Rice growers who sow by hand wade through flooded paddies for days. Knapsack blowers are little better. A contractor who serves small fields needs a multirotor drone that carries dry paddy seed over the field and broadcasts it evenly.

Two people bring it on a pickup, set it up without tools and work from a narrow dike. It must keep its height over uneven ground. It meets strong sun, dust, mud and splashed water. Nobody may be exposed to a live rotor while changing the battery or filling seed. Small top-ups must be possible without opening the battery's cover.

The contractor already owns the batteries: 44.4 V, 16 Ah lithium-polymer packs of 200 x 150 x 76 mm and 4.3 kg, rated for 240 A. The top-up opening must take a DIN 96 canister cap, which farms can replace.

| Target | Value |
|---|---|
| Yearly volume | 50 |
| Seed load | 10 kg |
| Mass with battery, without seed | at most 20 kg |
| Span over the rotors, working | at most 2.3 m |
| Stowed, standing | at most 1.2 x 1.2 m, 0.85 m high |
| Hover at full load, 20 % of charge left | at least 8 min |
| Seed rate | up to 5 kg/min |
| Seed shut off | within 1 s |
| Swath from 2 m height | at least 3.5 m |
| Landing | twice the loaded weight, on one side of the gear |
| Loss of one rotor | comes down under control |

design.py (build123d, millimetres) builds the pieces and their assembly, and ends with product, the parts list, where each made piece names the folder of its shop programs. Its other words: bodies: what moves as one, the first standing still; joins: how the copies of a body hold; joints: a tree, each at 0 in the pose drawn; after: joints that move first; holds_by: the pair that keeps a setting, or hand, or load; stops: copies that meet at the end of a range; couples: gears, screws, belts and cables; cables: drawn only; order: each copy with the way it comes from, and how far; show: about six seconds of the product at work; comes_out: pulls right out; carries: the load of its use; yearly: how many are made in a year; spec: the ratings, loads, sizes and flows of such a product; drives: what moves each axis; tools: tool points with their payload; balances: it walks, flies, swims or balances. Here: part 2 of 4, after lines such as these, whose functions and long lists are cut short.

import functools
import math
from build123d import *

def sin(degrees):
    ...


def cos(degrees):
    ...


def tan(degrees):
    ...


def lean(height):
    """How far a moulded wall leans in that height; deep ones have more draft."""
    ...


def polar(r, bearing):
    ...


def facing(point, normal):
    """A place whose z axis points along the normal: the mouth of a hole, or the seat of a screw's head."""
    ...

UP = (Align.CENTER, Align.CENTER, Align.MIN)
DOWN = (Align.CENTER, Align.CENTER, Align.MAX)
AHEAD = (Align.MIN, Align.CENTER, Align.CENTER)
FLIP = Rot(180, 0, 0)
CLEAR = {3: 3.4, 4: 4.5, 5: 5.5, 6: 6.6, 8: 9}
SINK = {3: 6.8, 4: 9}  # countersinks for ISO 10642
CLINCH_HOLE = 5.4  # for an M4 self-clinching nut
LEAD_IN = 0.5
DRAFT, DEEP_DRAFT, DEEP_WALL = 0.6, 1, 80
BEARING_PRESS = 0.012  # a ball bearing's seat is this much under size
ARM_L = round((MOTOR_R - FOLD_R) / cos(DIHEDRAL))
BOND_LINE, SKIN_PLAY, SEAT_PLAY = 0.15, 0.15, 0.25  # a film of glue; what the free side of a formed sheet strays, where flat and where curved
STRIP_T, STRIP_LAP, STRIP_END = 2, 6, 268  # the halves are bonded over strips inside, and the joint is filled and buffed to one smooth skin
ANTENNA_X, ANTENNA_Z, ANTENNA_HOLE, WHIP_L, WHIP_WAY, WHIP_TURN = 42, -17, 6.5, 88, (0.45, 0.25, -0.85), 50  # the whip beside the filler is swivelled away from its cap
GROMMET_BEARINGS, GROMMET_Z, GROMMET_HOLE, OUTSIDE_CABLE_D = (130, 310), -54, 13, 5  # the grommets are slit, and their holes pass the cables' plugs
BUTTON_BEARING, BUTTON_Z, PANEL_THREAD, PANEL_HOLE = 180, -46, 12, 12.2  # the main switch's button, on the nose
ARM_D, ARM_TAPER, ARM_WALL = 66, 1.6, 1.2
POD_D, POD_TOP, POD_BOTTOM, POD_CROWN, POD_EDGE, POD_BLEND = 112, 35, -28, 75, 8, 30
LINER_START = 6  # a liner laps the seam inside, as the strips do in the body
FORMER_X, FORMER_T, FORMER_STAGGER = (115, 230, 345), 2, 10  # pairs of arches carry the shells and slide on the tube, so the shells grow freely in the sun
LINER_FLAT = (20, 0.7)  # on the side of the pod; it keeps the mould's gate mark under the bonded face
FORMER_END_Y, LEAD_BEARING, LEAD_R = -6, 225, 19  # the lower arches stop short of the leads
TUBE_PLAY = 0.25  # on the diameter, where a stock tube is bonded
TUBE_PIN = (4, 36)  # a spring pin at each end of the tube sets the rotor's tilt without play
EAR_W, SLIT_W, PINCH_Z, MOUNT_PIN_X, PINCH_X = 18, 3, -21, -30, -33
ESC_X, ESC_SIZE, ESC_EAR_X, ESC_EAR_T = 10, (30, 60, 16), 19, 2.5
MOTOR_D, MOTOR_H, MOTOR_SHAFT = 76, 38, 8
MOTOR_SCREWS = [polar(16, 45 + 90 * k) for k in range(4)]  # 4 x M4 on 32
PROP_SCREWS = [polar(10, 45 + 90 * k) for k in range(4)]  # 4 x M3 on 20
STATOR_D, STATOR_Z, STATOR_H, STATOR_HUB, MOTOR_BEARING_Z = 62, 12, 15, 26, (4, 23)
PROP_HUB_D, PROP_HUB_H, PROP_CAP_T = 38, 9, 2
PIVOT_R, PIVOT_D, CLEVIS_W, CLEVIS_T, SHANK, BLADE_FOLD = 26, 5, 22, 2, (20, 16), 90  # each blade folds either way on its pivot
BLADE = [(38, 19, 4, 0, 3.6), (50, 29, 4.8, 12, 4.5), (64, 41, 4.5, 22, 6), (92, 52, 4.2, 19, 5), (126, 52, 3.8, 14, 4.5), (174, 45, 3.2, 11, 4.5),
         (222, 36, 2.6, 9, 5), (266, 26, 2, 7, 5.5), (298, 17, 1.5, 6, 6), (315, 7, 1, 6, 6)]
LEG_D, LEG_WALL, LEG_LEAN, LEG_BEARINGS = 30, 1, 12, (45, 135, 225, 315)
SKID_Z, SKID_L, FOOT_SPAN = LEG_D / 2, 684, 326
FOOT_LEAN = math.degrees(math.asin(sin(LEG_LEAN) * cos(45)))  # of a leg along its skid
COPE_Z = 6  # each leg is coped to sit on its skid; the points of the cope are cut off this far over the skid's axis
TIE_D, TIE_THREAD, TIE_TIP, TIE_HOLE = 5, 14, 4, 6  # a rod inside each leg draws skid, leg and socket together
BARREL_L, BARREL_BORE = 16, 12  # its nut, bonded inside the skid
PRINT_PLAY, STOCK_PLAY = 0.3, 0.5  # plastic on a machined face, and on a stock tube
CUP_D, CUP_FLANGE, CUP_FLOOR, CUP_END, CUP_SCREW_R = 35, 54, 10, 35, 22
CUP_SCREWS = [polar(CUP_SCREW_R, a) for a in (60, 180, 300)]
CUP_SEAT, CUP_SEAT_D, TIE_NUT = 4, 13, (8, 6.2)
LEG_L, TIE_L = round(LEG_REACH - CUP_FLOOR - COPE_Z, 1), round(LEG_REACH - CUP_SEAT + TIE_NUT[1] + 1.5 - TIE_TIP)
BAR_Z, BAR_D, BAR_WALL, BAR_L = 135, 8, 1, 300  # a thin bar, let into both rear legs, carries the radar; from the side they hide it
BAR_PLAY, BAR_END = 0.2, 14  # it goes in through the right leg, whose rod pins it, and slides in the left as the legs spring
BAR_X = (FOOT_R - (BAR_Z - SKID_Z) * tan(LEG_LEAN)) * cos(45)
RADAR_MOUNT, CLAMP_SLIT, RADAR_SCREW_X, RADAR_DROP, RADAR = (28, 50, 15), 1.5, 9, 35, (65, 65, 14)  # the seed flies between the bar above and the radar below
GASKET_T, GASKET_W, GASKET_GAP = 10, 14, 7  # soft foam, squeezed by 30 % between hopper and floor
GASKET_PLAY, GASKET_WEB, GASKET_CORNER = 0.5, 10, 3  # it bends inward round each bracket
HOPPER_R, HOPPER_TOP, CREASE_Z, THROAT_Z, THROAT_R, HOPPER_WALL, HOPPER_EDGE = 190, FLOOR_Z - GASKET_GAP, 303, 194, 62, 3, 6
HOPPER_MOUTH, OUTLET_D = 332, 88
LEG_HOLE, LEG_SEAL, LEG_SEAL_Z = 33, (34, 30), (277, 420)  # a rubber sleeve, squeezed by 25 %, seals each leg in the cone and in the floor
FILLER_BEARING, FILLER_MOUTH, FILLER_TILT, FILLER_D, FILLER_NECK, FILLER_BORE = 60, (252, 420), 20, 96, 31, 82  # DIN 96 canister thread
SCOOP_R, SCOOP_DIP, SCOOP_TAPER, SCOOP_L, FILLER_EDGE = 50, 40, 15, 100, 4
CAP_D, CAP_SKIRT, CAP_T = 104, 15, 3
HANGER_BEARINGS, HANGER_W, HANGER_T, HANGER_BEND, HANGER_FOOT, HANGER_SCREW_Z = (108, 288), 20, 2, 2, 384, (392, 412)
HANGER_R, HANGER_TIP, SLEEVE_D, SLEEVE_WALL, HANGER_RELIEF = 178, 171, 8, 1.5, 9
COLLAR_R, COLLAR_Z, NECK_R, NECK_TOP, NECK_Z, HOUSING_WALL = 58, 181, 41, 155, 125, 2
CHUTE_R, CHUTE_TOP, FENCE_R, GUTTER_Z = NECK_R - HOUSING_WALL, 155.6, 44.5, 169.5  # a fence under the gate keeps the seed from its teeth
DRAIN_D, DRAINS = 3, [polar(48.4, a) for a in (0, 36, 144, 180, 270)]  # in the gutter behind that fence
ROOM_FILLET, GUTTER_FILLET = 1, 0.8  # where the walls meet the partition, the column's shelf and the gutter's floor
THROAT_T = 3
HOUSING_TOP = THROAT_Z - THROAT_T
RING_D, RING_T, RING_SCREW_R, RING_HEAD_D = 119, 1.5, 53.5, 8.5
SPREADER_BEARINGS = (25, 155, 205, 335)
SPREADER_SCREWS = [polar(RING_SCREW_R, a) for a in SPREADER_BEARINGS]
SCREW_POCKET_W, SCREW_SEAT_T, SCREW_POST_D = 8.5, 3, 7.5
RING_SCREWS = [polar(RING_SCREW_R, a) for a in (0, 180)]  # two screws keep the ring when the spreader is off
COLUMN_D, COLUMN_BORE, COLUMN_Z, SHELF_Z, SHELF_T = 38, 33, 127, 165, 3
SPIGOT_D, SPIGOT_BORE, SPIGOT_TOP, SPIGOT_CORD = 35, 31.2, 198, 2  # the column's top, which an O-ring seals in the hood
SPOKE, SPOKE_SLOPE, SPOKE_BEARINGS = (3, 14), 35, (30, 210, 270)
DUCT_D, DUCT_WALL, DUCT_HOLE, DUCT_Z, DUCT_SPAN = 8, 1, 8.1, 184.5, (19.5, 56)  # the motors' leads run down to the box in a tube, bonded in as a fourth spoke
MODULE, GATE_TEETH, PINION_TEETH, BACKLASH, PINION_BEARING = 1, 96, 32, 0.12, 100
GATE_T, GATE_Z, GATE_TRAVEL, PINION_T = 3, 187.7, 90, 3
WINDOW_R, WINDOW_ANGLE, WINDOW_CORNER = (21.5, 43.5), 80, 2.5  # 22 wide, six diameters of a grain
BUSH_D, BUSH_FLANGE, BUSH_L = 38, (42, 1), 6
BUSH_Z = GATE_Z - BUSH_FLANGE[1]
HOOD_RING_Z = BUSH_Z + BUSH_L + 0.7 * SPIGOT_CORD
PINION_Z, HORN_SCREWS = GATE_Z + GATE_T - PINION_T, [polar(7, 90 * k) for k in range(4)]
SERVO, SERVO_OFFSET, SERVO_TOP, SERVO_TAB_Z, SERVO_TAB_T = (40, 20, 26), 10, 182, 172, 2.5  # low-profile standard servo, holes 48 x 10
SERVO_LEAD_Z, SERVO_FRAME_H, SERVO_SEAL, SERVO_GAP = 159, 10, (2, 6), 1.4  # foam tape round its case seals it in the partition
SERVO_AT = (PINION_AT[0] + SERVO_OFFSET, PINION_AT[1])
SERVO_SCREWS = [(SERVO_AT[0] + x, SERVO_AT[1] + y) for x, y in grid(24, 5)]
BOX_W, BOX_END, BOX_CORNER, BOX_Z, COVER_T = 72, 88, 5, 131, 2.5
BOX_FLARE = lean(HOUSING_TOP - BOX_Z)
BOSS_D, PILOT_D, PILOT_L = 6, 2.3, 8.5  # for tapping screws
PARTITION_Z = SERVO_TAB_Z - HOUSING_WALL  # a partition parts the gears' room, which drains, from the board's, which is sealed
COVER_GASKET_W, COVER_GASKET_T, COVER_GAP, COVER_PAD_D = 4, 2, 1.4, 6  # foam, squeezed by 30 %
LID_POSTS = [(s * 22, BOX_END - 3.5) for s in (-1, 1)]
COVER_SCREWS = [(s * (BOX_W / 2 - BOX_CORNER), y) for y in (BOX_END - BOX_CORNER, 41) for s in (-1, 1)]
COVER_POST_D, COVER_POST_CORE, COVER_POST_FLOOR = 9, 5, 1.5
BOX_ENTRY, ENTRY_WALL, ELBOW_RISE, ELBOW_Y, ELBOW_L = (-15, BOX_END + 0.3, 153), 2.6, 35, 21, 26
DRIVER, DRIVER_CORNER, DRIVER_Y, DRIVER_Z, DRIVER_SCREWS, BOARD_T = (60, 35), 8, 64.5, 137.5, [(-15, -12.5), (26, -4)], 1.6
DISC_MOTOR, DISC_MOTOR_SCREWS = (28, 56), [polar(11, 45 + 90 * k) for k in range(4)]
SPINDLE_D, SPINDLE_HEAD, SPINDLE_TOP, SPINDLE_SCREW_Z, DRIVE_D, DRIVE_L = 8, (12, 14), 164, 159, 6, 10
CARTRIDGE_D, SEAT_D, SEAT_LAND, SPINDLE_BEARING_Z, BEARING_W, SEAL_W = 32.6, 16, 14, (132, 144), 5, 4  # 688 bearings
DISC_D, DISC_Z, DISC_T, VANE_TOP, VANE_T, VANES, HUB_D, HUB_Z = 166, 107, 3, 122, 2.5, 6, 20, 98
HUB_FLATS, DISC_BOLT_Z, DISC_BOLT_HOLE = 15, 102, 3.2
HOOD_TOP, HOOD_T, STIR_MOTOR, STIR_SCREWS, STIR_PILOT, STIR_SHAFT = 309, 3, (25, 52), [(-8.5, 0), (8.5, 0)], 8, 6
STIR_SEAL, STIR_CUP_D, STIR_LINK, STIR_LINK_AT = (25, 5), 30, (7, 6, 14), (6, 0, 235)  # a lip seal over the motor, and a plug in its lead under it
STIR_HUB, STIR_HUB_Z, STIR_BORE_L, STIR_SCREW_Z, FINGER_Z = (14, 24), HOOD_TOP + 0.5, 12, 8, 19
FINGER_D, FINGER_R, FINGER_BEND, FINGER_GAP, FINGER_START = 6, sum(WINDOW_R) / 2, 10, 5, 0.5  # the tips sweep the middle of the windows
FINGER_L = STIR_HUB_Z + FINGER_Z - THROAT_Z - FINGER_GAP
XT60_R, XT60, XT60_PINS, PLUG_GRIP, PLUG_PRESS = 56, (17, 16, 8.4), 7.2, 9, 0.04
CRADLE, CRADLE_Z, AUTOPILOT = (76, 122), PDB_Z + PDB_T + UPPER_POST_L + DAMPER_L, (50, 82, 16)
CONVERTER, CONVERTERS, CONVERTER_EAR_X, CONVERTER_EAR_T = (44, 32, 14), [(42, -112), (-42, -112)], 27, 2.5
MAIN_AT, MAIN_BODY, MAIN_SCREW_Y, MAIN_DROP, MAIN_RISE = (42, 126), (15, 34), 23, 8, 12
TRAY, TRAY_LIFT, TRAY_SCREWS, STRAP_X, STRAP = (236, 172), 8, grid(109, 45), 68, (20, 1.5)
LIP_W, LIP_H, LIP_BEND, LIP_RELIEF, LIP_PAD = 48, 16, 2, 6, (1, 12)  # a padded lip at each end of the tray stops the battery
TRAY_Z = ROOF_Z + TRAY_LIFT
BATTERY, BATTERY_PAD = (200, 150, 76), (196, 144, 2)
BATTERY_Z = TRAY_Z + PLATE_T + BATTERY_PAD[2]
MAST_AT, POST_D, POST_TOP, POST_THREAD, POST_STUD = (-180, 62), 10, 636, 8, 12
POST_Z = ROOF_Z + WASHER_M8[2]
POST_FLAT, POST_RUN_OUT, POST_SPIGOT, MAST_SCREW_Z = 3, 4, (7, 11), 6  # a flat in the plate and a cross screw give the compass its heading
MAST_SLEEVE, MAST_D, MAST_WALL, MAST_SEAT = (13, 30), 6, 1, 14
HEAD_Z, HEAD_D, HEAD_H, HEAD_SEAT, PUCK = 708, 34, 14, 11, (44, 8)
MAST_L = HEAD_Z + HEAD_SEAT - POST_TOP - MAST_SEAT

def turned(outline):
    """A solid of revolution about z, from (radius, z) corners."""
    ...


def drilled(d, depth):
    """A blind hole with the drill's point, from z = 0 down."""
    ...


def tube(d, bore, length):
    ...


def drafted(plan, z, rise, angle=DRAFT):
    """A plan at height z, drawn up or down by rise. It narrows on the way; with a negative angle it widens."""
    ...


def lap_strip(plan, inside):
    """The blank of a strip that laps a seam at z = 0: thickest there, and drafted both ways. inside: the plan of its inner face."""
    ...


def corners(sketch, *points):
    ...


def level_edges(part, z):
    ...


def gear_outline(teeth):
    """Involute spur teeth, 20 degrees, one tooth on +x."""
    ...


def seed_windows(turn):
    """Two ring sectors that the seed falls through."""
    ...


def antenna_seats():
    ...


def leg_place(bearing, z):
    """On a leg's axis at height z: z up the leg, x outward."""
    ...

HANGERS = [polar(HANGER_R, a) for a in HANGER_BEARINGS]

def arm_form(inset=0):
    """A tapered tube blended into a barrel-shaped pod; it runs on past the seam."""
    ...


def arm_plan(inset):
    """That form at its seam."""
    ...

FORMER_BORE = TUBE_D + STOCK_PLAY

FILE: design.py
LINER_GATE = (ARM_L, POD_D / 2 - ARM_WALL - BOND_LINE - LINER_FLAT[1], 0)
ARCHES = [(x - side * FORMER_STAGGER / 2, side) for x in FORMER_X for side in (1, -1)]  # side 1 is over the tube
LINER_HOLES, LINER_HOLE_D = [facing((ARM_L + MOUNT_PIN_X, s * POD_D / 2, 0), (0, s, 0)) for s in (-1, 1)], TUBE_PIN[0] + 1  # the mount's pin is driven through them


def make_arm_liner(drilled_through=True):
    """A strip inside the seam of the arm's shells, on arches round the tube."""
    inset = ARM_WALL + BOND_LINE
    with BuildSketch() as span, Locations((LINER_START, 0)):
        Rectangle(ARM_L + POD_D, 2 * POD_D, align=(Align.MIN, Align.CENTER))
    with BuildPart() as liner:
        add(lap_strip(span.sketch, arm_plan(inset + STRIP_T)))
        for x, side in ARCHES:
            with BuildSketch() as foot, Locations((x, -ARM_D if side > 0 else FORMER_END_Y)):
                Rectangle(FORMER_T, 2 * ARM_D, align=(Align.CENTER, Align.MIN))
            add(drafted(foot.sketch, 0, side * ARM_D / 2))
        Cylinder(FORMER_BORE / 2, ARM_L, rotation=(0, 90, 0), align=UP, mode=Mode.SUBTRACT)
        add(arm_form(inset), mode=Mode.INTERSECT)
        with BuildSketch(mode=Mode.PRIVATE) as flat, Locations(LINER_GATE):
            Rectangle(LINER_FLAT[0], STRIP_T, align=(Align.CENTER, Align.MIN))
        for rise in (STRIP_LAP, -STRIP_LAP):
            add(drafted(flat.sketch, 0, rise, -DRAFT), mode=Mode.SUBTRACT)
        if drilled_through:
            with Locations(*LINER_HOLES):
                Hole(LINER_HOLE_D / 2, POD_D / 4)
    return liner.part


# ---------------------------------------------------------------- landing gear

def leg_socket_outline():
    r, bore, top = CUP_D / 2, LEG_D / 2 + 0.15, CUP_FLANGE / 2 * tan(LEG_LEAN) + 0.5
    return [(TIE_HOLE / 2, -CUP_FLOOR), (bore, -CUP_FLOOR), (bore, LEAD_IN - CUP_END), (bore + LEAD_IN, -CUP_END), (r, -CUP_END), (r, -CUP_FLOOR), (CUP_FLANGE / 2, -CUP_FLOOR),
            (CUP_FLANGE / 2, top), (CUP_SEAT_D / 2, top), (CUP_SEAT_D / 2, -CUP_SEAT), (TIE_HOLE / 2, -CUP_SEAT)]


def make_leg_socket():
    with BuildPart() as socket:
        add(turned(leg_socket_outline()))
        split(bisect_by=Plane(Rot(0, LEG_LEAN, 0)), keep=Keep.BOTTOM)
        with Locations(*(Rot(0, LEG_LEAN, 0) * Pos(*p) for p in CUP_SCREWS)):
            Cylinder(4 / 2, 2 * CUP_FLOOR, align=DOWN, mode=Mode.SUBTRACT)
    return socket.part


FOOT = Rot(0, -FOOT_LEAN, 0)  # a leg, seen from its skid: z up the leg, from the skid's axis
COPE = FOOT.inverse() * facing((LEG_D, 0, 0), (1, 0, 0))


def leg_holes(k=None):
    """The cope, and in rear leg k the hole for the radar's bar: each as its mouth, diameter and depth."""
    holes = [(COPE, LEG_D, 2 * LEG_D)]
    if k is not None:
        side = math.copysign(1, LEG_AXES[k].origin.Y)
        holes.append((LEGS[k].inverse() * facing((BAR_X, side * (BAR_X - LEG_D), BAR_Z), (0, -side, 0)), BAR_D + BAR_PLAY, 2 * LEG_D if side > 0 else LEG_D))
    return holes


def coped_leg(holes):
    with BuildPart() as leg:
        with Locations((0, 0, COPE_Z)):
            add(tube(LEG_D, LEG_D - 2 * LEG_WALL, LEG_L))
        for mouth, d, depth in holes:
            with Locations(mouth):
                Cylinder(d / 2, depth, align=DOWN, mode=Mode.SUBTRACT)
    return leg.part


def make_leg():
    return coped_leg(leg_holes())


def make_right_rear_leg():
    return coped_leg(leg_holes(0))


def make_left_rear_leg():
    return coped_leg(leg_holes(3))


SKID_FEET = [Rot(0, 0, a) * Pos(FOOT_SPAN / 2, 0, 0) * FOOT for a in (0, 180)]


def make_skid():
    with BuildPart() as skid:
        with BuildSketch(Plane.YZ):
            Circle(LEG_D / 2)
            Circle(LEG_D / 2 - LEG_WALL, mode=Mode.SUBTRACT)
        extrude(amount=SKID_L / 2, both=True)
        with Locations(*SKID_FEET):
            Cylinder(TIE_HOLE / 2, LEG_D, align=UP, mode=Mode.SUBTRACT)
    return skid.part


BARREL_D = LEG_D - 2 * LEG_WALL - TUBE_PLAY
BARREL = Rot(0, 90, 0)  # the nut, seen from its skid
BARREL_TAP = BARREL.inverse() * FOOT * Pos(0, 0, LEG_D / 2)


def barrel_outline():
    r, bore, end = BARREL_D / 2, BARREL_BORE / 2, BARREL_L / 2
    return [(bore, -end), (r, -end), (r, end - LEAD_IN), (r - LEAD_IN, end), (bore, end)]


def make_barrel_nut():
    with BuildPart() as nut:
        add(turned(barrel_outline()))
        with Locations(BARREL_TAP):
            Cylinder(TIE_D / 2, LEG_D / 2, align=DOWN, mode=Mode.SUBTRACT)
    return nut.part


def make_tie_rod():  # its nut is locked on as a head
    with BuildPart() as rod:
        Cylinder(TIE_D / 2, TIE_L, align=UP)
        chamfer(rod.edges().filter_by(GeomType.CIRCLE), LEAD_IN)
    return rod.part


BAR_PIN = Rot(0, 90 - FOOT_LEAN, 0) * Pos(0, 0, BAR_D)


def make_radar_bar():
    with BuildPart() as bar:
        with Locations((0, 0, -BAR_END)):
            add(tube(BAR_D, BAR_D - 2 * BAR_WALL, BAR_L))
        with Locations(BAR_PIN):
            Hole((TIE_D + BAR_PLAY) / 2, 2 * BAR_D)
    return bar.part


def make_radar_mount():
    with BuildPart() as mount:
        with BuildSketch():
            RectangleRounded(*RADAR_MOUNT[:2], 5)
            with GridLocations(2 * RADAR_SCREW_X, 0, 2, 1):
                Circle(CLEAR[3] / 2, mode=Mode.SUBTRACT)
        extrude(amount=RADAR_MOUNT[2] / 2, both=True)
        chamfer([edge for face in mount.faces().filter_by(Axis.Z) for edge in face.outer_wire().edges()], 1.5)
        Cylinder(BAR_D / 2 + 0.05, 2 * RADAR_MOUNT[1], rotation=(90, 0, 0), mode=Mode.SUBTRACT)
        Box(RADAR_MOUNT[0], 2 * RADAR_MOUNT[1], CLAMP_SLIT, align=AHEAD, mode=Mode.SUBTRACT)
    return mount.part


# ---------------------------------------------------------------- hopper and spreader, at their height above the floor

FILLER = Pos(FILLER_MOUTH[0], 0, FILLER_MOUTH[1]) * Rot(0, FILLER_TILT, 0)


@functools.cache
def hopper_form(inset=0):
    slope = math.degrees(math.atan2(CREASE_Z - THROAT_Z, HOPPER_R - THROAT_R))
    ball = SCOOP_R - inset
    with BuildPart() as scoop:
        with BuildSketch(Plane.XZ):
            with BuildLine():
                waist = (ball * cos(SCOOP_TAPER), ball * sin(SCOOP_TAPER))
                ThreePointArc((0, -ball), polar(ball, -45), waist)
                Polyline(waist, (waist[0] - (SCOOP_L - waist[1]) * tan(SCOOP_TAPER), SCOOP_L), (0, SCOOP_L), (0, -ball))
            make_face()
        revolve(axis=Axis.Z)
    with BuildPart() as filler:
        with Locations(Pos((FILLER * Pos(0, 0, -FILLER_NECK)).position) * Rot(0, -90 - SCOOP_DIP, 0)):
            add(scoop.part)
        split(bisect_by=Plane(FILLER).offset(-2 * HOPPER_WALL), keep=Keep.BOTTOM)
        with Locations(FILLER * Pos(0, 0, -inset)):
            Cylinder(FILLER_D / 2 - inset, FILLER_NECK - inset, align=DOWN)
        fillet(filler.edges().sort_by(Axis(FILLER))[-1], FILLER_EDGE - inset)
        split(bisect_by=Plane.YZ.offset(HOPPER_R - 14))
    with BuildPart() as form:
        with BuildSketch(Plane.XZ) as half:
            Polygon((0, THROAT_Z + inset), (THROAT_R - inset * tan(slope / 2), THROAT_Z + inset), (HOPPER_R - inset, CREASE_Z + inset * tan(45 - slope / 2)),
                    (HOPPER_R - inset, HOPPER_TOP - inset), (0, HOPPER_TOP - inset), align=None)
            fillet(half.vertices().filter_by(lambda v: v.X > 1), HOPPER_EDGE - inset)
        revolve(axis=Axis.Z)
        add(filler.part)
        fillet(form.edges().filter_by(GeomType.BSPLINE).filter_by(lambda e: e.center().X < HOPPER_R + 10), HOPPER_EDGE + inset)
    return form.part


def hopper_holes():
    """Each as its mouth, diameter and depth."""
    back = Rot(0, 0, -FILLER_BEARING)
    holes = [(Pos(0, 0, THROAT_Z) * FLIP, OUTLET_D, 6), (FILLER, FILLER_BORE, 6)]
    holes += [(back * leg_place(a, CREASE_Z - 35) * FLIP, LEG_HOLE, 45) for a in LEG_BEARINGS]
    holes += [(back * Pos(x, y, THROAT_Z) * FLIP, CLEAR[4], 6) for x, y in SPREADER_SCREWS + RING_SCREWS]
    holes += [(back * Pos(x, y, HOPPER_TOP), HANGER_RELIEF, 4) for x, y in HANGERS]
    return holes + [(back * facing((*polar(HOPPER_R, a), z), (*polar(1, a), 0)), CLEAR[4], 6) for a in HANGER_BEARINGS for z in HANGER_SCREW_Z]


def make_hopper():
    with BuildPart() as hopper:
        add(hopper_form())
        add(hopper_form(HOPPER_WALL), mode=Mode.SUBTRACT)
        for mouth, d, depth in [(Pos(0, 0, HOPPER_TOP), HOPPER_MOUTH, 6), *hopper_holes()]:
            with Locations(mouth * Pos(0, 0, 1)):
                Cylinder(d / 2, depth + 1, align=DOWN, mode=Mode.SUBTRACT)
    return hopper.part


def make_hopper_gasket():
    def less_brackets(r, gap, corner):
        """A disc, notched to pass the brackets' flanges by a gap."""
        with BuildSketch() as disc:
            Circle(r)
            with PolarLocations(HANGER_TIP - gap, 2, HANGER_BEARINGS[0]):
                RectangleRounded(HOPPER_R / 2, HANGER_W + 2 * gap, 1 + gap, align=(Align.MIN, Align.CENTER), mode=Mode.SUBTRACT)
            fillet(disc.vertices().filter_by(lambda v: abs(v.Y) > 1 and Vector(v).length > r - 0.01), corner)
        return disc.sketch

    outside = HOPPER_R - HOPPER_EDGE
    ring, opening = less_brackets(outside, GASKET_PLAY, GASKET_CORNER), less_brackets(outside - GASKET_W, GASKET_PLAY + GASKET_WEB, GASKET_WEB)
    with BuildPart() as gasket:
        with BuildSketch():
            add(ring)
            add(opening, mode=Mode.SUBTRACT)
        extrude(amount=GASKET_T)
    return gasket.part


def make_hopper_bracket():
    outside, top = HOPPER_R + HANGER_T, HOPPER_TOP + HANGER_T
    with BuildPart() as bracket:
        with BuildSketch(Plane.XZ) as side:
            Polygon((HOPPER_R, HANGER_FOOT), (outside, HANGER_FOOT), (outside, top), (HANGER_TIP, top), (HANGER_TIP, HOPPER_TOP), (HOPPER_R, HOPPER_TOP), align=None)
            fillet(corners(side, (outside, top)), HANGER_BEND + HANGER_T)
            fillet(corners(side, (HOPPER_R, HOPPER_TOP)), HANGER_BEND)
        extrude(amount=HANGER_W / 2, both=True)
        with Locations((HANGER_R, 0, top)):
            Hole(CLINCH_HOLE / 2)
        with Locations(*(facing((outside, 0, z), (1, 0, 0)) for z in HANGER_SCREW_Z)):
            Hole(CLEAR[4] / 2)
    return bracket.part


def make_nut_ring():
    with BuildPart() as ring:
        with BuildSketch():
            Circle(RING_D / 2)
            Circle(OUTLET_D / 2, mode=Mode.SUBTRACT)
            with Locations(*SPREADER_SCREWS, *RING_SCREWS):
                Circle(CLINCH_HOLE / 2, mode=Mode.SUBTRACT)
        extrude(amount=RING_T)
    return ring.part


def drive_box(inset=0, neck=0):
    """The box's plan; neck: the radius that is left out of it."""
    with BuildSketch() as box:
        RectangleRounded(BOX_W - 2 * inset, BOX_END - inset, max(BOX_CORNER - inset, 1), align=(Align.CENTER, Align.MIN))
        if neck:
            Circle(neck, mode=Mode.SUBTRACT)
    return box.sketch


def servo_frame(outset):
    """The plan of the servo's opening in the partition, or of the frame round it."""
    with BuildSketch() as frame, Locations(SERVO_AT):
        RectangleRounded(SERVO[0] + 2 * (SERVO_GAP + outset), SERVO[1] + 2 * (SERVO_GAP + outset), 2 + outset)
    return frame.sketch


def screw_pocket(outset):
    """The plan of the pocket for a screw's head under the collar, on +x, or of the walls round it."""
    with BuildSketch() as pocket, Locations((FENCE_R + HOUSING_WALL + 0.3 - outset, 0)):
        RectangleRounded(2 * SCREW_POCKET_W + 2 * outset, SCREW_POCKET_W + 2 * outset, 1.5 + outset, align=(Align.MIN, Align.CENTER))
    return pocket.sketch


def cone_z(r, inside=False):
    """Where the housing's cone has that radius, on its outer or its inner face."""
    start, z = (CHUTE_R, CHUTE_TOP) if inside else (NECK_R, NECK_TOP)
    return z + (r - start) * (COLLAR_Z - NECK_TOP) / (COLLAR_R - NECK_R)


def spoke_z(r):
    """The middle of the spokes, which slope from the column down to the top of the neck."""
    return CHUTE_TOP + (CHUTE_R - r) * tan(SPOKE_SLOPE)


DUCT = Pos(0, 0, DUCT_Z) * Rot(-90 - SPOKE_SLOPE, 0, 0)  # z runs down it, from the column's axis
FENCE_TOP = GATE_Z - PRINT_PLAY
FENCE = [(FENCE_R + HOUSING_WALL + lean(FENCE_TOP - z), z) for z in (GUTTER_Z, FENCE_TOP)]  # its outer face


def seed_passage():
    """The funnel from the gate down to the disc, less the spokes that cross it."""
    (w, h), start, reach = SPOKE, COLUMN_D / 2 - 1.5, FENCE_R + 1
    knee = FENCE_R - lean(FENCE_TOP - cone_z(FENCE_R, True))
    with BuildPart() as spoke:
        with BuildSketch(Plane.YZ.offset(start)) as section, Locations((0, spoke_z(start))):
            Polygon((w / 2, 0), (w / 4, h / 2), (-w / 4, h / 2), (-w / 2, 0), (-w / 4, -h / 2), (w / 4, -h / 2), align=None)
        extrude(amount=(reach - start) / cos(SPOKE_SLOPE), dir=(cos(SPOKE_SLOPE), 0, -sin(SPOKE_SLOPE)))
    with BuildPart() as passage:
        add(turned([(0, NECK_Z), (CHUTE_R + lean(CHUTE_TOP - NECK_Z), NECK_Z), (CHUTE_R, CHUTE_TOP), (knee, cone_z(knee, True)), (FENCE_R, FENCE_TOP), (FENCE_R, HOUSING_TOP), (0, HOUSING_TOP)]))
        with Locations(*(Rot(0, 0, a) for a in SPOKE_BEARINGS)):
            add(spoke.part, mode=Mode.SUBTRACT)
    return passage.part


def gear_room():
    """Open at the top: the upper part of the box, and the gutter that runs from it round the fence."""
    wall, floor = COLLAR_R - HOUSING_WALL, CHUTE_R + (GUTTER_Z - CHUTE_TOP) * (COLLAR_R - NECK_R) / (COLLAR_Z - NECK_TOP)
    knee, seat_top = wall - lean(HOUSING_TOP - COLLAR_Z), COLLAR_Z + SCREW_SEAT_T
    with BuildPart() as room:
        add(turned([(0, GUTTER_Z), (floor, GUTTER_Z), (knee, cone_z(knee, True)), (wall, HOUSING_TOP), (0, HOUSING_TOP)]))
        add(drafted(drive_box(-BOX_FLARE), SERVO_TAB_Z, GUTTER_Z - SERVO_TAB_Z, -DRAFT), mode=Mode.SUBTRACT)
        add(drafted(drive_box(HOUSING_WALL - BOX_FLARE), HOUSING_TOP, SERVO_TAB_Z - HOUSING_TOP))
        add(turned([(0, GUTTER_Z), *FENCE, (0, FENCE_TOP)]), mode=Mode.SUBTRACT)
        with Locations(*(Rot(0, 0, a) for a in SPREADER_BEARINGS)):
            add(drafted(screw_pocket(HOUSING_WALL), seat_top, GUTTER_Z - seat_top, -DRAFT), mode=Mode.SUBTRACT)
        for places, d, z in ((SPREADER_SCREWS, SCREW_POST_D, seat_top), (LID_POSTS, BOSS_D, SERVO_TAB_Z)):
            with Locations(*((x, y, z) for x, y in places)):
                Cone(d / 2 + lean(HOUSING_TOP - z), d / 2, HOUSING_TOP - z, align=UP, mode=Mode.SUBTRACT)
        fillet(level_edges(room, GUTTER_Z), GUTTER_FILLET)
        fillet(level_edges(room, SERVO_TAB_Z), ROOM_FILLET)
    return room.part


def board_room():
    """Open at the bottom: the lower part of the box. The neck is thickened in it, as a seat for the cover's gasket."""
    rim, fence, frame_z = NECK_R + HOUSING_WALL, FENCE_R + HOUSING_WALL, SERVO_TAB_Z - SERVO_FRAME_H
    knee = rim + lean(cone_z(rim) - BOX_Z)
    with BuildPart() as room:
        add(drafted(drive_box(HOUSING_WALL), BOX_Z, PARTITION_Z - BOX_Z))
        fillet(level_edges(room, PARTITION_Z), ROOM_FILLET)
        add(turned([(0, BOX_Z), (rim, BOX_Z), (knee, cone_z(knee)), (fence, cone_z(fence)), (fence + lean(PARTITION_Z - cone_z(fence)), PARTITION_Z), (0, PARTITION_Z)]), mode=Mode.SUBTRACT)
        add(drafted(servo_frame(HOUSING_WALL), frame_z, PARTITION_Z - frame_z, -DRAFT), mode=Mode.SUBTRACT)
        fillet(room.faces().filter_by(Plane.XY).sort_by(Axis.Z)[-1].inner_wires()[0].edges(), ROOM_FILLET)
        for places, d, z in ((COVER_SCREWS, COVER_POST_D, BOX_Z), (SERVO_SCREWS, BOSS_D, frame_z)):
            with Locations(*((x, y, z) for x, y in places)):
                Cone(d / 2, d / 2 + lean(PARTITION_Z - z), PARTITION_Z - z, align=UP, mode=Mode.SUBTRACT)
    return room.part


def column_outline():
    """It takes the bearing cartridge from below, and the disc's motor from above."""
    r, widest, spigot, floor = COLUMN_D / 2, spoke_z(COLUMN_D / 2), SPIGOT_D / 2, SHELF_Z + SHELF_T
    bore, pilot, top = COLUMN_BORE / 2 + lean(SHELF_Z - COLUMN_Z), (SEAT_D + PRINT_PLAY) / 2, spigot - lean(SPIGOT_TOP - HOOD_RING_Z)
    return [(bore + LEAD_IN, COLUMN_Z), (r - lean(widest - COLUMN_Z), COLUMN_Z), (r, widest), (r - lean(BUSH_Z - widest), BUSH_Z), (spigot + lean(HOOD_RING_Z - BUSH_Z), BUSH_Z),
            (top, SPIGOT_TOP - LEAD_IN), (top - LEAD_IN, SPIGOT_TOP), (SPIGOT_BORE / 2 + lean(SPIGOT_TOP - floor), SPIGOT_TOP), (SPIGOT_BORE / 2, floor), (pilot, floor), (pilot, SHELF_Z),
            (COLUMN_BORE / 2, SHELF_Z), (bore, COLUMN_Z + LEAD_IN)]


POST_CORE_Z = BOX_Z + PILOT_L + COVER_POST_FLOOR
HOUSING_HOLES = [(facing(BOX_ENTRY, (0, 1, 0)), PANEL_HOLE, 2 * ENTRY_WALL), (DUCT * Pos(0, 0, DUCT_SPAN[1] + 2), DUCT_HOLE, DUCT_SPAN[1] - DUCT_SPAN[0] + 7)]  # drilled


def make_spreader_housing(drilled_through=True):
    column = column_outline()
    with BuildPart() as bore:
        add(turned([(0, COLUMN_Z), (0, SPIGOT_TOP), *column[7:], column[0]]))
        fillet([level_edges(bore, z).sort_by(SortBy.LENGTH)[-1] for z in (SHELF_Z, SHELF_Z + SHELF_T)], ROOM_FILLET)
    with BuildPart() as housing:
        add(turned([(0, NECK_Z), (NECK_R - lean(NECK_TOP - NECK_Z), NECK_Z), (NECK_R, NECK_TOP), (COLLAR_R - lean(HOUSING_TOP - COLLAR_Z), COLLAR_Z), (COLLAR_R, HOUSING_TOP), (0, HOUSING_TOP)]))
        add(drafted(drive_box(), BOX_Z, HOUSING_TOP - BOX_Z, -DRAFT))
        for room in (seed_passage(), gear_room(), board_room()):
            add(room, mode=Mode.SUBTRACT)
        add(turned([(0, COLUMN_Z), *column[1:7], (0, SPIGOT_TOP)]))
        add(bore.part, mode=Mode.SUBTRACT)
        add(drafted(servo_frame(0), SERVO_TAB_Z, -SERVO_FRAME_H), mode=Mode.SUBTRACT)
        with Locations(*(Rot(0, 0, a) for a in SPREADER_BEARINGS)):
            add(drafted(screw_pocket(0), COLLAR_Z, NECK_TOP - COLLAR_Z, -DRAFT), mode=Mode.SUBTRACT)
        for places, d, bottom, top in ((COVER_SCREWS, COVER_POST_CORE, POST_CORE_Z, SERVO_TAB_Z + ROOM_FILLET), (LID_POSTS, PILOT_D + 0.1, SERVO_TAB_Z + HOUSING_WALL, HOUSING_TOP)):  # the posts are cored out from above
            with Locations(*((x, y, bottom) for x, y in places)):
                Cone(d / 2 - lean(top - bottom), d / 2, top - bottom, align=UP, mode=Mode.SUBTRACT)
        for places, d, bottom, top in ((DISC_MOTOR_SCREWS, CLEAR[3], SHELF_Z, SHELF_Z + SHELF_T), (SPREADER_SCREWS, CLEAR[4], COLLAR_Z, HOUSING_TOP), (DRAINS, DRAIN_D, NECK_TOP, COLLAR_Z),
                                       (COVER_SCREWS, PILOT_D, BOX_Z, BOX_Z + PILOT_L), (SERVO_SCREWS, PILOT_D, SERVO_TAB_Z - PILOT_L, SERVO_TAB_Z)):
            with Locations(*((x, y, bottom) for x, y in places)):
                Cylinder(d / 2, top - bottom, align=UP, mode=Mode.SUBTRACT)
        if drilled_through:
            for mouth, d, depth in HOUSING_HOLES:
                with Locations(mouth):
                    Cylinder(d / 2, depth, align=DOWN, mode=Mode.SUBTRACT)
    return housing.part


def make_lead_duct():
    start, end = DUCT_SPAN
    with BuildPart() as duct:
        add(tube(DUCT_D, DUCT_D - 2 * DUCT_WALL, end))
        split(bisect_by=Plane(Pos(0, 0, start) * Rot(SPOKE_SLOPE, 0, 0)))  # flush with the column's bore
    return duct.part


def hood_outlines():
    """The hood's outside, and its bore."""
    ring_top, cup_top, motor, pilot = HOOD_RING_Z + 0.7 * SPIGOT_CORD, HOOD_TOP + STIR_SEAL[1], STIR_MOTOR[0] / 2 + 0.2, (STIR_PILOT + PRINT_PLAY) / 2
    r, bore, seat, spigot, seal, cup = COLUMN_D / 2, COLUMN_BORE / 2, BUSH_D / 2 + 0.1, (SPIGOT_D + PRINT_PLAY) / 2, STIR_SEAL[0] / 2, STIR_CUP_D / 2
    foot, shoulder, mouth = THROAT_Z + 14, HOOD_TOP - 7, SPIGOT_TOP + 2
    return ([(0, THROAT_Z), (WINDOW_R[0] - 0.2, THROAT_Z), (r, foot), (r - lean(shoulder - foot), shoulder), (cup + lean(STIR_SEAL[1]), HOOD_TOP), (cup, cup_top), (0, cup_top)],
            [(0, HOUSING_TOP), (seat + LEAD_IN, HOUSING_TOP), (seat, HOUSING_TOP + LEAD_IN), (seat, ring_top), (spigot, ring_top), (spigot, SPIGOT_TOP + PRINT_PLAY), (bore, mouth),
             (bore - lean(shoulder - mouth), shoulder - 1), (motor, HOOD_TOP - HOOD_T - 0.5), (motor, HOOD_TOP - HOOD_T), (pilot, HOOD_TOP - HOOD_T), (pilot, HOOD_TOP),
             (seal, HOOD_TOP), (seal, cup_top - LEAD_IN), (seal + LEAD_IN, cup_top), (0, cup_top)])

def make_throat():  # the gate's fixed plate, the drive box's lid and the motors' hood
    hood, bore = hood_outlines()
    with BuildPart() as throat:
        with BuildSketch(Plane.XY.offset(HOUSING_TOP)):
            Circle(COLLAR_R)
            add(drive_box(-BOX_FLARE))
            add(seed_windows(0), mode=Mode.SUBTRACT)
            with Locations(*SPREADER_SCREWS):
                Circle(CLEAR[4] / 2, mode=Mode.SUBTRACT)
            with Locations(*LID_POSTS):
                Circle(CLEAR[3] / 2, mode=Mode.SUBTRACT)
            with PolarLocations(RING_SCREW_R - RING_HEAD_D / 2, len(RING_SCREWS)):
                SlotOverall(2 * RING_HEAD_D, RING_HEAD_D, align=(Align.MIN, Align.CENTER), mode=Mode.SUBTRACT)
        extrude(amount=THROAT_T)
        add(turned(hood))
        add(turned(bore), mode=Mode.SUBTRACT)
        with Locations(*((x, y, HOOD_TOP) for x, y in STIR_SCREWS)):
            CounterSinkHole(CLEAR[3] / 2, SINK[3] / 2, HOOD_T, 90)
    return throat.part


def make_box_cover():
    top = BOX_Z - COVER_GAP
    with BuildPart() as cover:
        with BuildSketch(Plane.XY.offset(top)):
            add(drive_box(0, NECK_R + PRINT_PLAY))
        extrude(amount=-COVER_T)
        with Locations(*((x, y, BOX_Z) for x, y in COVER_SCREWS)):  # pads that set the gasket's squeeze
            Cylinder(COVER_PAD_D / 2, COVER_GAP, align=DOWN)
            Hole(CLEAR[3] / 2)
        with Locations(*((x, DRIVER_Y + y, DRIVER_Z) for x, y in DRIVER_SCREWS)):
            Cylinder(3.5, DRIVER_Z - top, align=DOWN)
            Cylinder(PILOT_D / 2, DRIVER_Z - top + 0.8, align=DOWN, mode=Mode.SUBTRACT)
    return cover.part


def make_cover_gasket():
    with BuildSketch() as opening:
        add(drive_box(COVER_GASKET_W, NECK_R + COVER_GASKET_W))
        with Locations(*COVER_SCREWS):
            Circle(COVER_PAD_D / 2 + COVER_GASKET_W, mode=Mode.SUBTRACT)
    with BuildPart() as gasket:
        with BuildSketch():
            add(drive_box(0, NECK_R + PRINT_PLAY))
            add(opening.faces().sort_by(SortBy.AREA)[-1], mode=Mode.SUBTRACT)
            with Locations(*COVER_SCREWS):
                Circle(COVER_PAD_D / 2 + 0.1, mode=Mode.SUBTRACT)
        extrude(amount=COVER_GASKET_T)
    return gasket.part


def driver_outline():
    x, y = DRIVER[0] / 2, DRIVER[1] / 2
    return [(-x, -y), (x, -y), (x, y - DRIVER_CORNER), (x - DRIVER_CORNER, y), (DRIVER_CORNER - x, y), (-x, y - DRIVER_CORNER)]


def make_spreader_board():
    with BuildPart() as board:
        with BuildSketch():
            Polygon(*driver_outline(), align=None)
            with Locations(*DRIVER_SCREWS):
                Circle(1.6, mode=Mode.SUBTRACT)
        extrude(amount=BOARD_T)
    return board.part


def make_gate():
    with BuildPart() as gate:
        with BuildSketch():
            add(gear_outline(GATE_TEETH))
            add(seed_windows(GATE_TRAVEL), mode=Mode.SUBTRACT)
            Circle(BUSH_D / 2, mode=Mode.SUBTRACT)
        extrude(amount=GATE_T)
    return gate.part


def make_gate_pinion():
    with BuildPart() as pinion:
        with BuildSketch():
            add(gear_outline(PINION_TEETH))
            Circle(DRIVE_D / 2, mode=Mode.SUBTRACT)
        extrude(amount=PINION_T)
        with Locations(*((x, y, PINION_T) for x, y in HORN_SCREWS)):
            CounterSinkHole(CLEAR[3] / 2, SINK[3] / 2, PINION_T, 90)
    return pinion.part


def gate_bush_outline():
    r, bore = BUSH_D / 2 - 0.08, SPIGOT_D / 2 + 0.2
    return [(bore, 0), (BUSH_FLANGE[0] / 2, 0), (BUSH_FLANGE[0] / 2, BUSH_FLANGE[1]), (r, BUSH_FLANGE[1]), (r, BUSH_L - LEAD_IN), (r - LEAD_IN, BUSH_L), (bore, BUSH_L)]


def make_gate_bush():
    return turned(gate_bush_outline())


def cartridge_outline():
    r, seat, land, lower, upper = CARTRIDGE_D / 2, (SEAT_D - BEARING_PRESS) / 2, SEAT_LAND / 2, SPINDLE_BEARING_Z[0] + BEARING_W, SPINDLE_BEARING_Z[1]
    return [(seat + LEAD_IN, COLUMN_Z), (r, COLUMN_Z), (r, SHELF_Z - LEAD_IN), (r - LEAD_IN, SHELF_Z), (seat + LEAD_IN, SHELF_Z), (seat, SHELF_Z - LEAD_IN), (seat, upper),
            (land, upper), (land, lower), (seat, lower), (seat, COLUMN_Z + LEAD_IN)]


def make_bearing_cartridge():
    with BuildPart() as cartridge:
        add(turned(cartridge_outline()))
        with Locations(*((x, y, SHELF_Z) for x, y in DISC_MOTOR_SCREWS)):
            Hole(CLEAR[3] / 2)
    return cartridge.part


def spindle_outline():
    r, head, under, shoulder = SPINDLE_D / 2, SPINDLE_HEAD[0] / 2, SPINDLE_TOP - SPINDLE_HEAD[1], SPINDLE_BEARING_Z[1] + BEARING_W
    return [(0, HUB_Z), (r - LEAD_IN, HUB_Z), (r, HUB_Z + LEAD_IN), (r, shoulder), (r + 1, shoulder), (r + 1, under), (head, under), (head, SPINDLE_TOP), (0, SPINDLE_TOP)]


def make_disc_spindle():
    with BuildPart() as spindle:
        add(turned(spindle_outline()))
        with Locations((0, 0, SPINDLE_TOP)):
            add(drilled(DRIVE_D, DRIVE_L + 1.5), mode=Mode.SUBTRACT)
        with Locations(facing((0, 0, SPINDLE_SCREW_Z), (1, 0, 0))):
            Cylinder(3 / 2, SPINDLE_HEAD[0], align=UP, mode=Mode.SUBTRACT)
        with Locations(facing((0, 0, DISC_BOLT_Z), (0, 1, 0))):
            Hole(DISC_BOLT_HOLE / 2)
    return spindle.part


def make_spreader_disc():
    floor = DISC_Z + DISC_T
    with BuildPart() as disc:
        add(turned([(0, HUB_Z), (HUB_D / 2, HUB_Z), (HUB_D / 2, DISC_Z), (DISC_D / 2, DISC_Z), (DISC_D / 2, floor), (COLUMN_D / 2, floor), (SPINDLE_D - 1, VANE_TOP), (0, VANE_TOP)]))
        with BuildSketch(Plane.XY.offset(floor)):  # vanes
            with PolarLocations(SPINDLE_D, VANES):
                RectangleRounded(DISC_D / 2 - SPINDLE_D - 0.5, VANE_T, 1, align=(Align.MIN, Align.CENTER))
        extrude(amount=VANE_TOP - floor)
        with Locations((0, 0, VANE_TOP)):
            CounterSinkHole((SPINDLE_D + PRINT_PLAY) / 2, SPINDLE_D / 2 + LEAD_IN, VANE_TOP - HUB_Z, 90)
        with Locations(*((0, s * (HUB_FLATS + HUB_D) / 2, HUB_Z) for s in (-1, 1))):  # seats for the bolt's head and its nut
            Box(HUB_D, HUB_D, DISC_Z - HUB_Z, align=UP, mode=Mode.SUBTRACT)
        with Locations(facing((0, 0, DISC_BOLT_Z), (0, 1, 0))):
            Hole(CLEAR[3] / 2)
    return disc.part


def agitator_hub_outline():
    r, h = STIR_HUB[0] / 2, STIR_HUB[1]
    return [(0, 0), (r - LEAD_IN, 0), (r, LEAD_IN), (r, h - 1), (r - 1, h), (0, h)]


def make_agitator_hub():
    with BuildPart() as hub:
        add(turned(agitator_hub_outline()))
        with Locations(FLIP):
            add(drilled(STIR_SHAFT, STIR_BORE_L), mode=Mode.SUBTRACT)
        with Locations(facing((0, 0, STIR_SCREW_Z), (1, 0, 0))):
            Cylinder(3 / 2, STIR_HUB[0], align=UP, mode=Mode.SUBTRACT)
        with Locations(facing((0, 0, FINGER_Z), (0, 1, 0))):
            Hole(FINGER_D / 2 + 0.05)
    return hub.part


def make_agitator_finger():
    with BuildPart() as finger:
        with BuildLine(Plane.XZ) as path:
            FilletPolyline((FINGER_START, 0), (FINGER_R, 0), (FINGER_R, -FINGER_L), radius=FINGER_BEND)
        with BuildSketch(Plane.YZ.offset(FINGER_START)):
            Circle(FINGER_D / 2)
        sweep(path=path.line)
    return finger.part


# ---------------------------------------------------------------- satellite mast

def mast_post_outline():
    r, stud, spigot, top = POST_D / 2, POST_THREAD / 2, POST_SPIGOT[0] / 2, POST_TOP - POST_Z
    end = top + POST_SPIGOT[1]
    return [(0, -POST_STUD), (stud - 0.8, -POST_STUD), (stud, 0.8 - POST_STUD), (stud, 0), (r, 0), (r, top), (spigot, top), (spigot, end - LEAD_IN), (spigot - LEAD_IN, end), (0, end)]


def make_mast_post():
    with BuildPart() as post:
        add(turned(mast_post_outline()))
        with Locations((POST_FLAT, 0, 0)):
            Box(POST_D, POST_D, POST_STUD, align=(Align.MIN, Align.CENTER, Align.MAX), mode=Mode.SUBTRACT)
        with Locations(facing((0, 0, POST_TOP - POST_Z + MAST_SCREW_Z), (1, 0, 0))):
            Hole(3 / 2)
    return post.part


SLEEVE_BORE, SLEEVE_DRILL, MAST_SCREW_HOLE = POST_SPIGOT[0] + 0.05, POST_SPIGOT[1] + 1, 3.1


def make_mast_sleeve():
    (d, h), bore, rod = MAST_SLEEVE, SLEEVE_BORE / 2, MAST_D / 2 + 0.05
    with BuildPart() as sleeve:
        add(turned([(bore, 0), (d / 2, 0), (d / 2, h - 2), (d / 2 - 2, h), (rod, h), (rod, SLEEVE_DRILL + (bore - rod) / tan(59)), (bore, SLEEVE_DRILL)]))
        with Locations(facing((0, 0, MAST_SCREW_Z), (-1, 0, 0))):
            Cylinder(MAST_SCREW_HOLE / 2, d, align=UP, mode=Mode.SUBTRACT)
    return sleeve.part


def make_mast():
    return tube(MAST_D, MAST_D - 2 * MAST_WALL, MAST_L)


def make_mast_head():
    rod, bore = MAST_D / 2 + 0.1, MAST_D / 2 - MAST_WALL
    return turned([(rod, 0), (rod + 2, 0), (HEAD_D / 2, HEAD_H - 1.5), (HEAD_D / 2, HEAD_H), (bore, HEAD_H), (bore, HEAD_SEAT), (rod, HEAD_SEAT)])


# ---------------------------------------------------------------- bought: propulsion

def make_motor_base():
    top, seat = MOTOR_BEARING_Z[1] + 6, (19 - BEARING_PRESS) / 2  # 698 bearings
    with BuildPart() as base:
        add(turned([(seat, 0), (35, 0), (35, 3.5), (20, 3.5), (20, 7.5), (STATOR_HUB / 2, 7.5), (STATOR_HUB / 2, top), (seat, top), (seat, MOTOR_BEARING_Z[1]),
                    (8.3, MOTOR_BEARING_Z[1]), (8.3, MOTOR_BEARING_Z[0] + 6), (seat, MOTOR_BEARING_Z[0] + 6)]))
        with Locations(*MOTOR_SCREWS):
            Cylinder(2, 7.5, align=UP, mode=Mode.SUBTRACT)
        with PolarLocations(27, 6, 30):
            Hole(5.5)
    return base.part


def make_motor_stator():  # 24 wound teeth
    with BuildPart() as stator:
        with BuildSketch(Plane.XY.offset(STATOR_Z)):
            Circle(19)
            with PolarLocations(STATOR_D / 2 - 0.2, 24):
                Rectangle(13, 2.6, align=(Align.MAX, Align.CENTER))
                Rectangle(1.3, 6.4, align=(Align.MAX, Align.CENTER))
            Circle(STATOR_HUB / 2, mode=Mode.SUBTRACT)
        extrude(amount=STATOR_H)
        with Locations((0, 0, STATOR_Z + STATOR_H / 2)), PolarLocations(25, 24):
            Box(8, 4.8, STATOR_H + 6)
    return stator.part


def make_motor_rotor():
    r, shaft, hub = MOTOR_D / 2, MOTOR_SHAFT / 2, MOTOR_BEARING_Z[1] + 6
    with BuildPart() as rotor:
        add(turned([(0, 1.5), (shaft, 1.5), (shaft, 3.1), (shaft - 0.2, 3.1), (shaft - 0.2, MOTOR_BEARING_Z[0]), (shaft, MOTOR_BEARING_Z[0]), (shaft, hub), (5.5, hub), (5.5, hub + 2), (14, hub + 2),
                    (16, MOTOR_H - 4), (34.5, MOTOR_H - 6), (34.5, 4.5), (r, 4.5), (r, MOTOR_H - 4), (r - 3, MOTOR_H - 1.5), (PROP_HUB_D / 2, MOTOR_H), (shaft, MOTOR_H),
                    (shaft, MOTOR_H + 6), (0, MOTOR_H + 6)]))
        with Locations((0, 0, STATOR_Z)), PolarLocations(STATOR_D / 2 + 0.5, 28):  # magnets
            Box(3.5, 5.6, STATOR_H, align=(Align.MIN, Align.CENTER, Align.MIN))
        with Locations((0, 0, MOTOR_H)):
            with PolarLocations(27, 8):
                Cylinder(4.5, 8, align=DOWN, mode=Mode.SUBTRACT)
            with Locations(*PROP_SCREWS):
                Cylinder(1.5, 7, align=DOWN, mode=Mode.SUBTRACT)
    return rotor.part


def make_propeller_hub():
    """A clevis for two blades; the flats of its middle stop them when folded."""
    with BuildPart() as hub:
        with BuildSketch():
            Circle(PROP_HUB_D / 2)
            SlotCenterToCenter(2 * PIVOT_R, CLEVIS_W)
            Circle(MOTOR_SHAFT / 2, mode=Mode.SUBTRACT)
            with Locations(*PROP_SCREWS):
                Circle(1.6, mode=Mode.SUBTRACT)
        extrude(amount=PROP_HUB_H)
        with Locations((0, 0, PROP_HUB_H / 2)), PolarLocations(PIVOT_R - SHANK[0] / 2, 2):
            Box(PROP_HUB_D, PROP_HUB_D, PROP_HUB_H - 2 * CLEVIS_T, align=AHEAD, mode=Mode.SUBTRACT)
        with PolarLocations(PIVOT_R, 2):  # the pivot bolts
            add(turned([(0, 0), (PIVOT_D / 2, 0), (PIVOT_D / 2, PROP_HUB_H), (4.2, PROP_HUB_H), (3.5, PROP_HUB_H + 2.5), (0, PROP_HUB_H + 2.5)]))
    return hub.part


def make_blade(hand):
    """About its pivot. hand: 1 turns anticlockwise seen from above."""
    with BuildPart() as blade:
        for r, chord, thick, angle, z in BLADE:
            with BuildSketch(Plane((r - PIVOT_R, 0, z), x_dir=(0, hand * cos(angle), sin(angle)), z_dir=(hand, 0, 0))):
                with BuildLine():
                    Spline((-chord / 2, 0), (0, 0.7 * thick), (0.3 * chord, 0.62 * thick), (chord / 2, 0))
                    Spline((chord / 2, 0), (0.3 * chord, -0.3 * thick), (0, -0.25 * thick), (-chord / 2, 0))
                make_face()
        loft()
        with BuildSketch(Plane.XY.offset(CLEVIS_T)):
            Circle(SHANK[0] / 2 - 0.3)
            with Locations((2, 0)):
                Rectangle(SHANK[1] - 2, SHANK[0], align=(Align.MIN, Align.CENTER))
            Circle(PIVOT_D / 2 + 0.03, mode=Mode.SUBTRACT)
        extrude(amount=PROP_HUB_H - 2 * CLEVIS_T)
    return blade.part


def make_propeller_cap():
    with BuildPart() as cap:
        Cylinder(PROP_HUB_D / 2 - 3, PROP_CAP_T, align=UP)
        chamfer(cap.edges().sort_by(Axis.Z)[-1], 1)
        with Locations(*PROP_SCREWS):
            Hole(1.6)
    return cap.part


def make_speed_controller():
    with BuildPart() as case:
        with BuildSketch():
            RectangleRounded(*ESC_SIZE[:2], 3)
        extrude(amount=-ESC_SIZE[2])
        with BuildSketch():
            SlotCenterToCenter(2 * ESC_EAR_X, 8)
            with GridLocations(2 * ESC_EAR_X, 0, 2, 1):
                Circle(1.6, mode=Mode.SUBTRACT)
        extrude(amount=-ESC_EAR_T)
        with Locations((0, 0, -ESC_SIZE[2])), GridLocations(0, 6, 1, 9):  # cooling ribs
            Box(ESC_SIZE[0], 3, 2.5, align=UP, mode=Mode.SUBTRACT)
    return case.part


# ---------------------------------------------------------------- bought: spreader drives

def make_servo_case():
    with BuildPart() as case:
        with BuildSketch(Plane.XY.offset(SERVO_TOP)):
            RectangleRounded(*SERVO[:2], 1.5)
        extrude(amount=-SERVO[2])
        with BuildSketch(Plane.XY.offset(SERVO_TAB_Z)):
            RectangleRounded(SERVO[0] + 14, SERVO[1] - 2, 1.5)
            with Locations(*((x - SERVO_AT[0], y - SERVO_AT[1]) for x, y in SERVO_SCREWS)):
                Circle(1.7, mode=Mode.SUBTRACT)
        extrude(amount=SERVO_TAB_T)
        with Locations((-SERVO_OFFSET, 0, SERVO_TOP)):
            Cylinder(6.5, 1.2, align=UP)
            Cylinder(3, 12, mode=Mode.SUBTRACT)
    return case.part


def make_servo_seal():
    with BuildPart() as tape:
        with BuildSketch():
            RectangleRounded(SERVO[0] + 2 * SERVO_SEAL[0], SERVO[1] + 2 * SERVO_SEAL[0], 1.5 + SERVO_SEAL[0])
            RectangleRounded(*SERVO[:2], 1.5, mode=Mode.SUBTRACT)
        extrude(amount=SERVO_SEAL[1])
    return tape.part


HORN_T = 3.5


def make_servo_horn():
    with BuildPart() as horn:
        add(turned([(0, SERVO_TOP - 6), (2.95, SERVO_TOP - 6), (2.95, PINION_Z - HORN_T), (10, PINION_Z - HORN_T), (10, PINION_Z), (2.95, PINION_Z), (2.95, PINION_Z + 2), (0, PINION_Z + 2)]))
        with Locations(*((x, y, PINION_Z) for x, y in HORN_SCREWS)):
            Hole(1.5)
    return horn.part


def gear_motor(size, pilot, shaft, screws):
    """A gear motor's case, its face at z = 0 and its body below."""
    (d, length), gearbox = size, 0.42 * size[1]
    with BuildPart() as case:
        add(turned([(0, -length), (d / 2 - 1, -length), (d / 2 - 0.3, 1 - length), (d / 2 - 0.3, -gearbox), (d / 2, -gearbox), (d / 2, 0), (pilot / 2, 0), (pilot / 2, 2),
                    (shaft / 2, 2), (shaft / 2, -10), (0, -10)]))
        with Locations(*screws):
            Cylinder(1.5, 6, align=DOWN, mode=Mode.SUBTRACT)
    return case.part


def motor_shaft(d, length):
    with BuildPart() as shaft:
        with Locations((0, 0, -10)):
            Cylinder(d / 2 - 0.01, length + 10, align=UP)
        with Locations((d / 2 - 0.5, 0, length)):
            Box(1, d, length - 3, align=(Align.MIN, Align.CENTER, Align.MAX), mode=Mode.SUBTRACT)
    return shaft.part


# ---------------------------------------------------------------- bought: electrics

def case(size, corner=3, tapped_at=(), tapped_depth=6):
    """A cased module standing on z = 0; tapped_at: M3 threads in its underside."""
    with BuildPart() as module:
        with BuildSketch():
            RectangleRounded(*size[:2], corner)
        extrude(amount=size[2])
        chamfer(module.edges().group_by(Axis.Z)[-1], corner / 3)
        for at in tapped_at:
            with Locations(at):
                Cylinder(1.5, tapped_depth, align=UP, mode=Mode.SUBTRACT)
    return module.part


def eared_case(size):
    with BuildPart() as module:
        add(case(size))
        with BuildSketch():
            SlotCenterToCenter(2 * CONVERTER_EAR_X, 10)
            with GridLocations(2 * CONVERTER_EAR_X, 0, 2, 1):
                Circle(2.2, mode=Mode.SUBTRACT)
        extrude(amount=CONVERTER_EAR_T)
    return module.part


def make_power_button():
    r = PANEL_THREAD / 2
    return turned([(0, -18), (r - 1, -18), (r - 1, -9), (r, -9), (r, 0), (r + 1, 0), (r + 1, 1), (r, 2), (r - 1.5, 2), (r - 1.5, 2.5), (0, 2.5)])


def make_box_socket():  # M12 circular connector, IEC 61076-2-111
    r = PANEL_THREAD / 2
    return turned([(0, -ENTRY_WALL - 9), (r, -ENTRY_WALL - 9), (r, -ENTRY_WALL - 2), (r + 2, -ENTRY_WALL - 2), (r + 2, -ENTRY_WALL), (r, -ENTRY_WALL), (r, 10), (0, 10)])


def make_box_plug():
    r = PANEL_THREAD / 2
    with BuildPart() as plug:
        add(turned([(r, 4), (r + 1.5, 4), (r + 1.5, 13), (r + 0.5, 13), (r + 0.5, ELBOW_Y + r), (r - 0.5, ELBOW_Y + r + 1), (0, ELBOW_Y + r + 1), (0, 10), (r, 10)]))
        with Locations(facing((0, 0, ELBOW_Y), (1, 0, 0))):
            Cone(r - 0.5, OUTSIDE_CABLE_D / 2 + 1, ELBOW_L, align=UP)
    return plug.part


def make_autopilot():
    with BuildPart() as unit:
        add(case(AUTOPILOT, 4))
        with Locations((0, 0, AUTOPILOT[2])), GridLocations(AUTOPILOT[0] - 12, 11, 2, 6):  # spare signal sockets
            Box(5, 8, 4, align=DOWN, mode=Mode.SUBTRACT)
    return unit.part


def keyed(width, height, oversize=0):
    """The section of a polarised power plug: two corners are bevelled."""
    with BuildSketch() as section:
        Rectangle(width + oversize, height + oversize)
        chamfer(section.vertices().group_by(Axis.X)[-1], height / 3)
    return section.sketch


def make_arm_socket():  # XT60, its bevelled side at the minus pin
    with BuildPart() as socket:
        Box(*XT60, align=(Align.MIN, Align.CENTER, Align.MIN))
        with BuildSketch(Plane.YZ.offset(XT60[0])), Locations((0, XT60[2] / 2)):
            add(keyed(XT60[1] - 2, XT60[2] - 2), rotation=180)
        extrude(amount=-7, mode=Mode.SUBTRACT)
    return socket.part


def make_arm_plug():  # XT60
    with BuildPart() as plug:
        for section, length in ((keyed(XT60[1] - 2, XT60[2] - 2, PLUG_PRESS), -7), (keyed(*XT60[1:]), PLUG_GRIP)):
            with BuildSketch(Plane.YZ):
                add(section, rotation=180)
            extrude(amount=length)
    return plug.part


def make_main_socket():
    with BuildPart() as socket:
        with BuildSketch(Plane.XY.offset(-MAIN_DROP)):
            RectangleRounded(*MAIN_BODY, 2)
        extrude(amount=MAIN_DROP + MAIN_RISE)
        with BuildSketch():
            SlotCenterToCenter(2 * MAIN_SCREW_Y, 11, rotation=90)
            with GridLocations(0, 2 * MAIN_SCREW_Y, 1, 2):
                Circle(2.2, mode=Mode.SUBTRACT)
        extrude(amount=3)
        with BuildSketch(Plane.XY.offset(MAIN_RISE)):
            add(keyed(MAIN_BODY[1] - 4, MAIN_BODY[0] - 4), rotation=90)
        extrude(amount=-10, mode=Mode.SUBTRACT)
    return socket.part


def make_main_plug():
    with BuildPart() as plug:
        for section, length in ((keyed(MAIN_BODY[1] - 4, MAIN_BODY[0] - 4, PLUG_PRESS), -10), (keyed(MAIN_BODY[1], MAIN_BODY[0]), 18)):
            with BuildSketch():
                add(section, rotation=90)
            extrude(amount=length)
    return plug.part


def make_battery():
    with BuildPart() as pack:
        Box(*BATTERY, align=UP)
        fillet(pack.edges().filter_by(Axis.X), 3)
    return pack.part


def make_lip_pad():
    with BuildPart() as pad:
        Box(LIP_PAD[0], LIP_W, LIP_PAD[1], align=(Align.MAX, Align.CENTER, Align.MAX))
    return pad.part


def make_battery_strap():
    height = BATTERY_Z + BATTERY[2] - TRAY_Z
    with BuildPart() as strap:
        with BuildSketch(Plane.YZ), Locations((0, height / 2)):
            RectangleRounded(BATTERY[1] + 2 * STRAP[1], height + 2 * STRAP[1], 3 + STRAP[1])
            RectangleRounded(BATTERY[1], height, 3, mode=Mode.SUBTRACT)
        extrude(amount=STRAP[0] / 2, both=True)
    return strap.part


def make_antenna():
    seat = antenna_seats()[1]
    way = (seat.inverse() * Pos(seat.position + Vector(WHIP_WAY[0], -WHIP_WAY[1], WHIP_WAY[2]))).position
    with BuildPart() as antenna:
        add(turned([(0, -7), (3, -7), (3, 0), (5.5, 0), (5.5, 9), (0, 9)]))
        with Locations((0, 0, 11)):
            Sphere(7.5)
        with Locations(facing((0, 0, 11), way)):
            add(turned([(0, 0), (4, 0), (3, WHIP_L - 2), (1.5, WHIP_L), (0, WHIP_L)]))
    return antenna.part


def make_satellite_receiver():
    with BuildPart() as puck:
        Cylinder(PUCK[0] / 2, PUCK[1], align=UP)
        fillet(puck.edges().sort_by(Axis.Z)[-1], 5)
    return puck.part


def make_filler_cap():
    with BuildPart() as cap:
        add(turned([(0, 0), (FILLER_D / 2, 0), (FILLER_D / 2, -CAP_SKIRT), (CAP_D / 2, -CAP_SKIRT), (CAP_D / 2, CAP_T - 2), (CAP_D / 2 - 2, CAP_T), (0, CAP_T)]))
        with PolarLocations(CAP_D / 2 + 3, 16):
            Cylinder(4, 2 * CAP_SKIRT + 2, mode=Mode.SUBTRACT)
    return cap.part
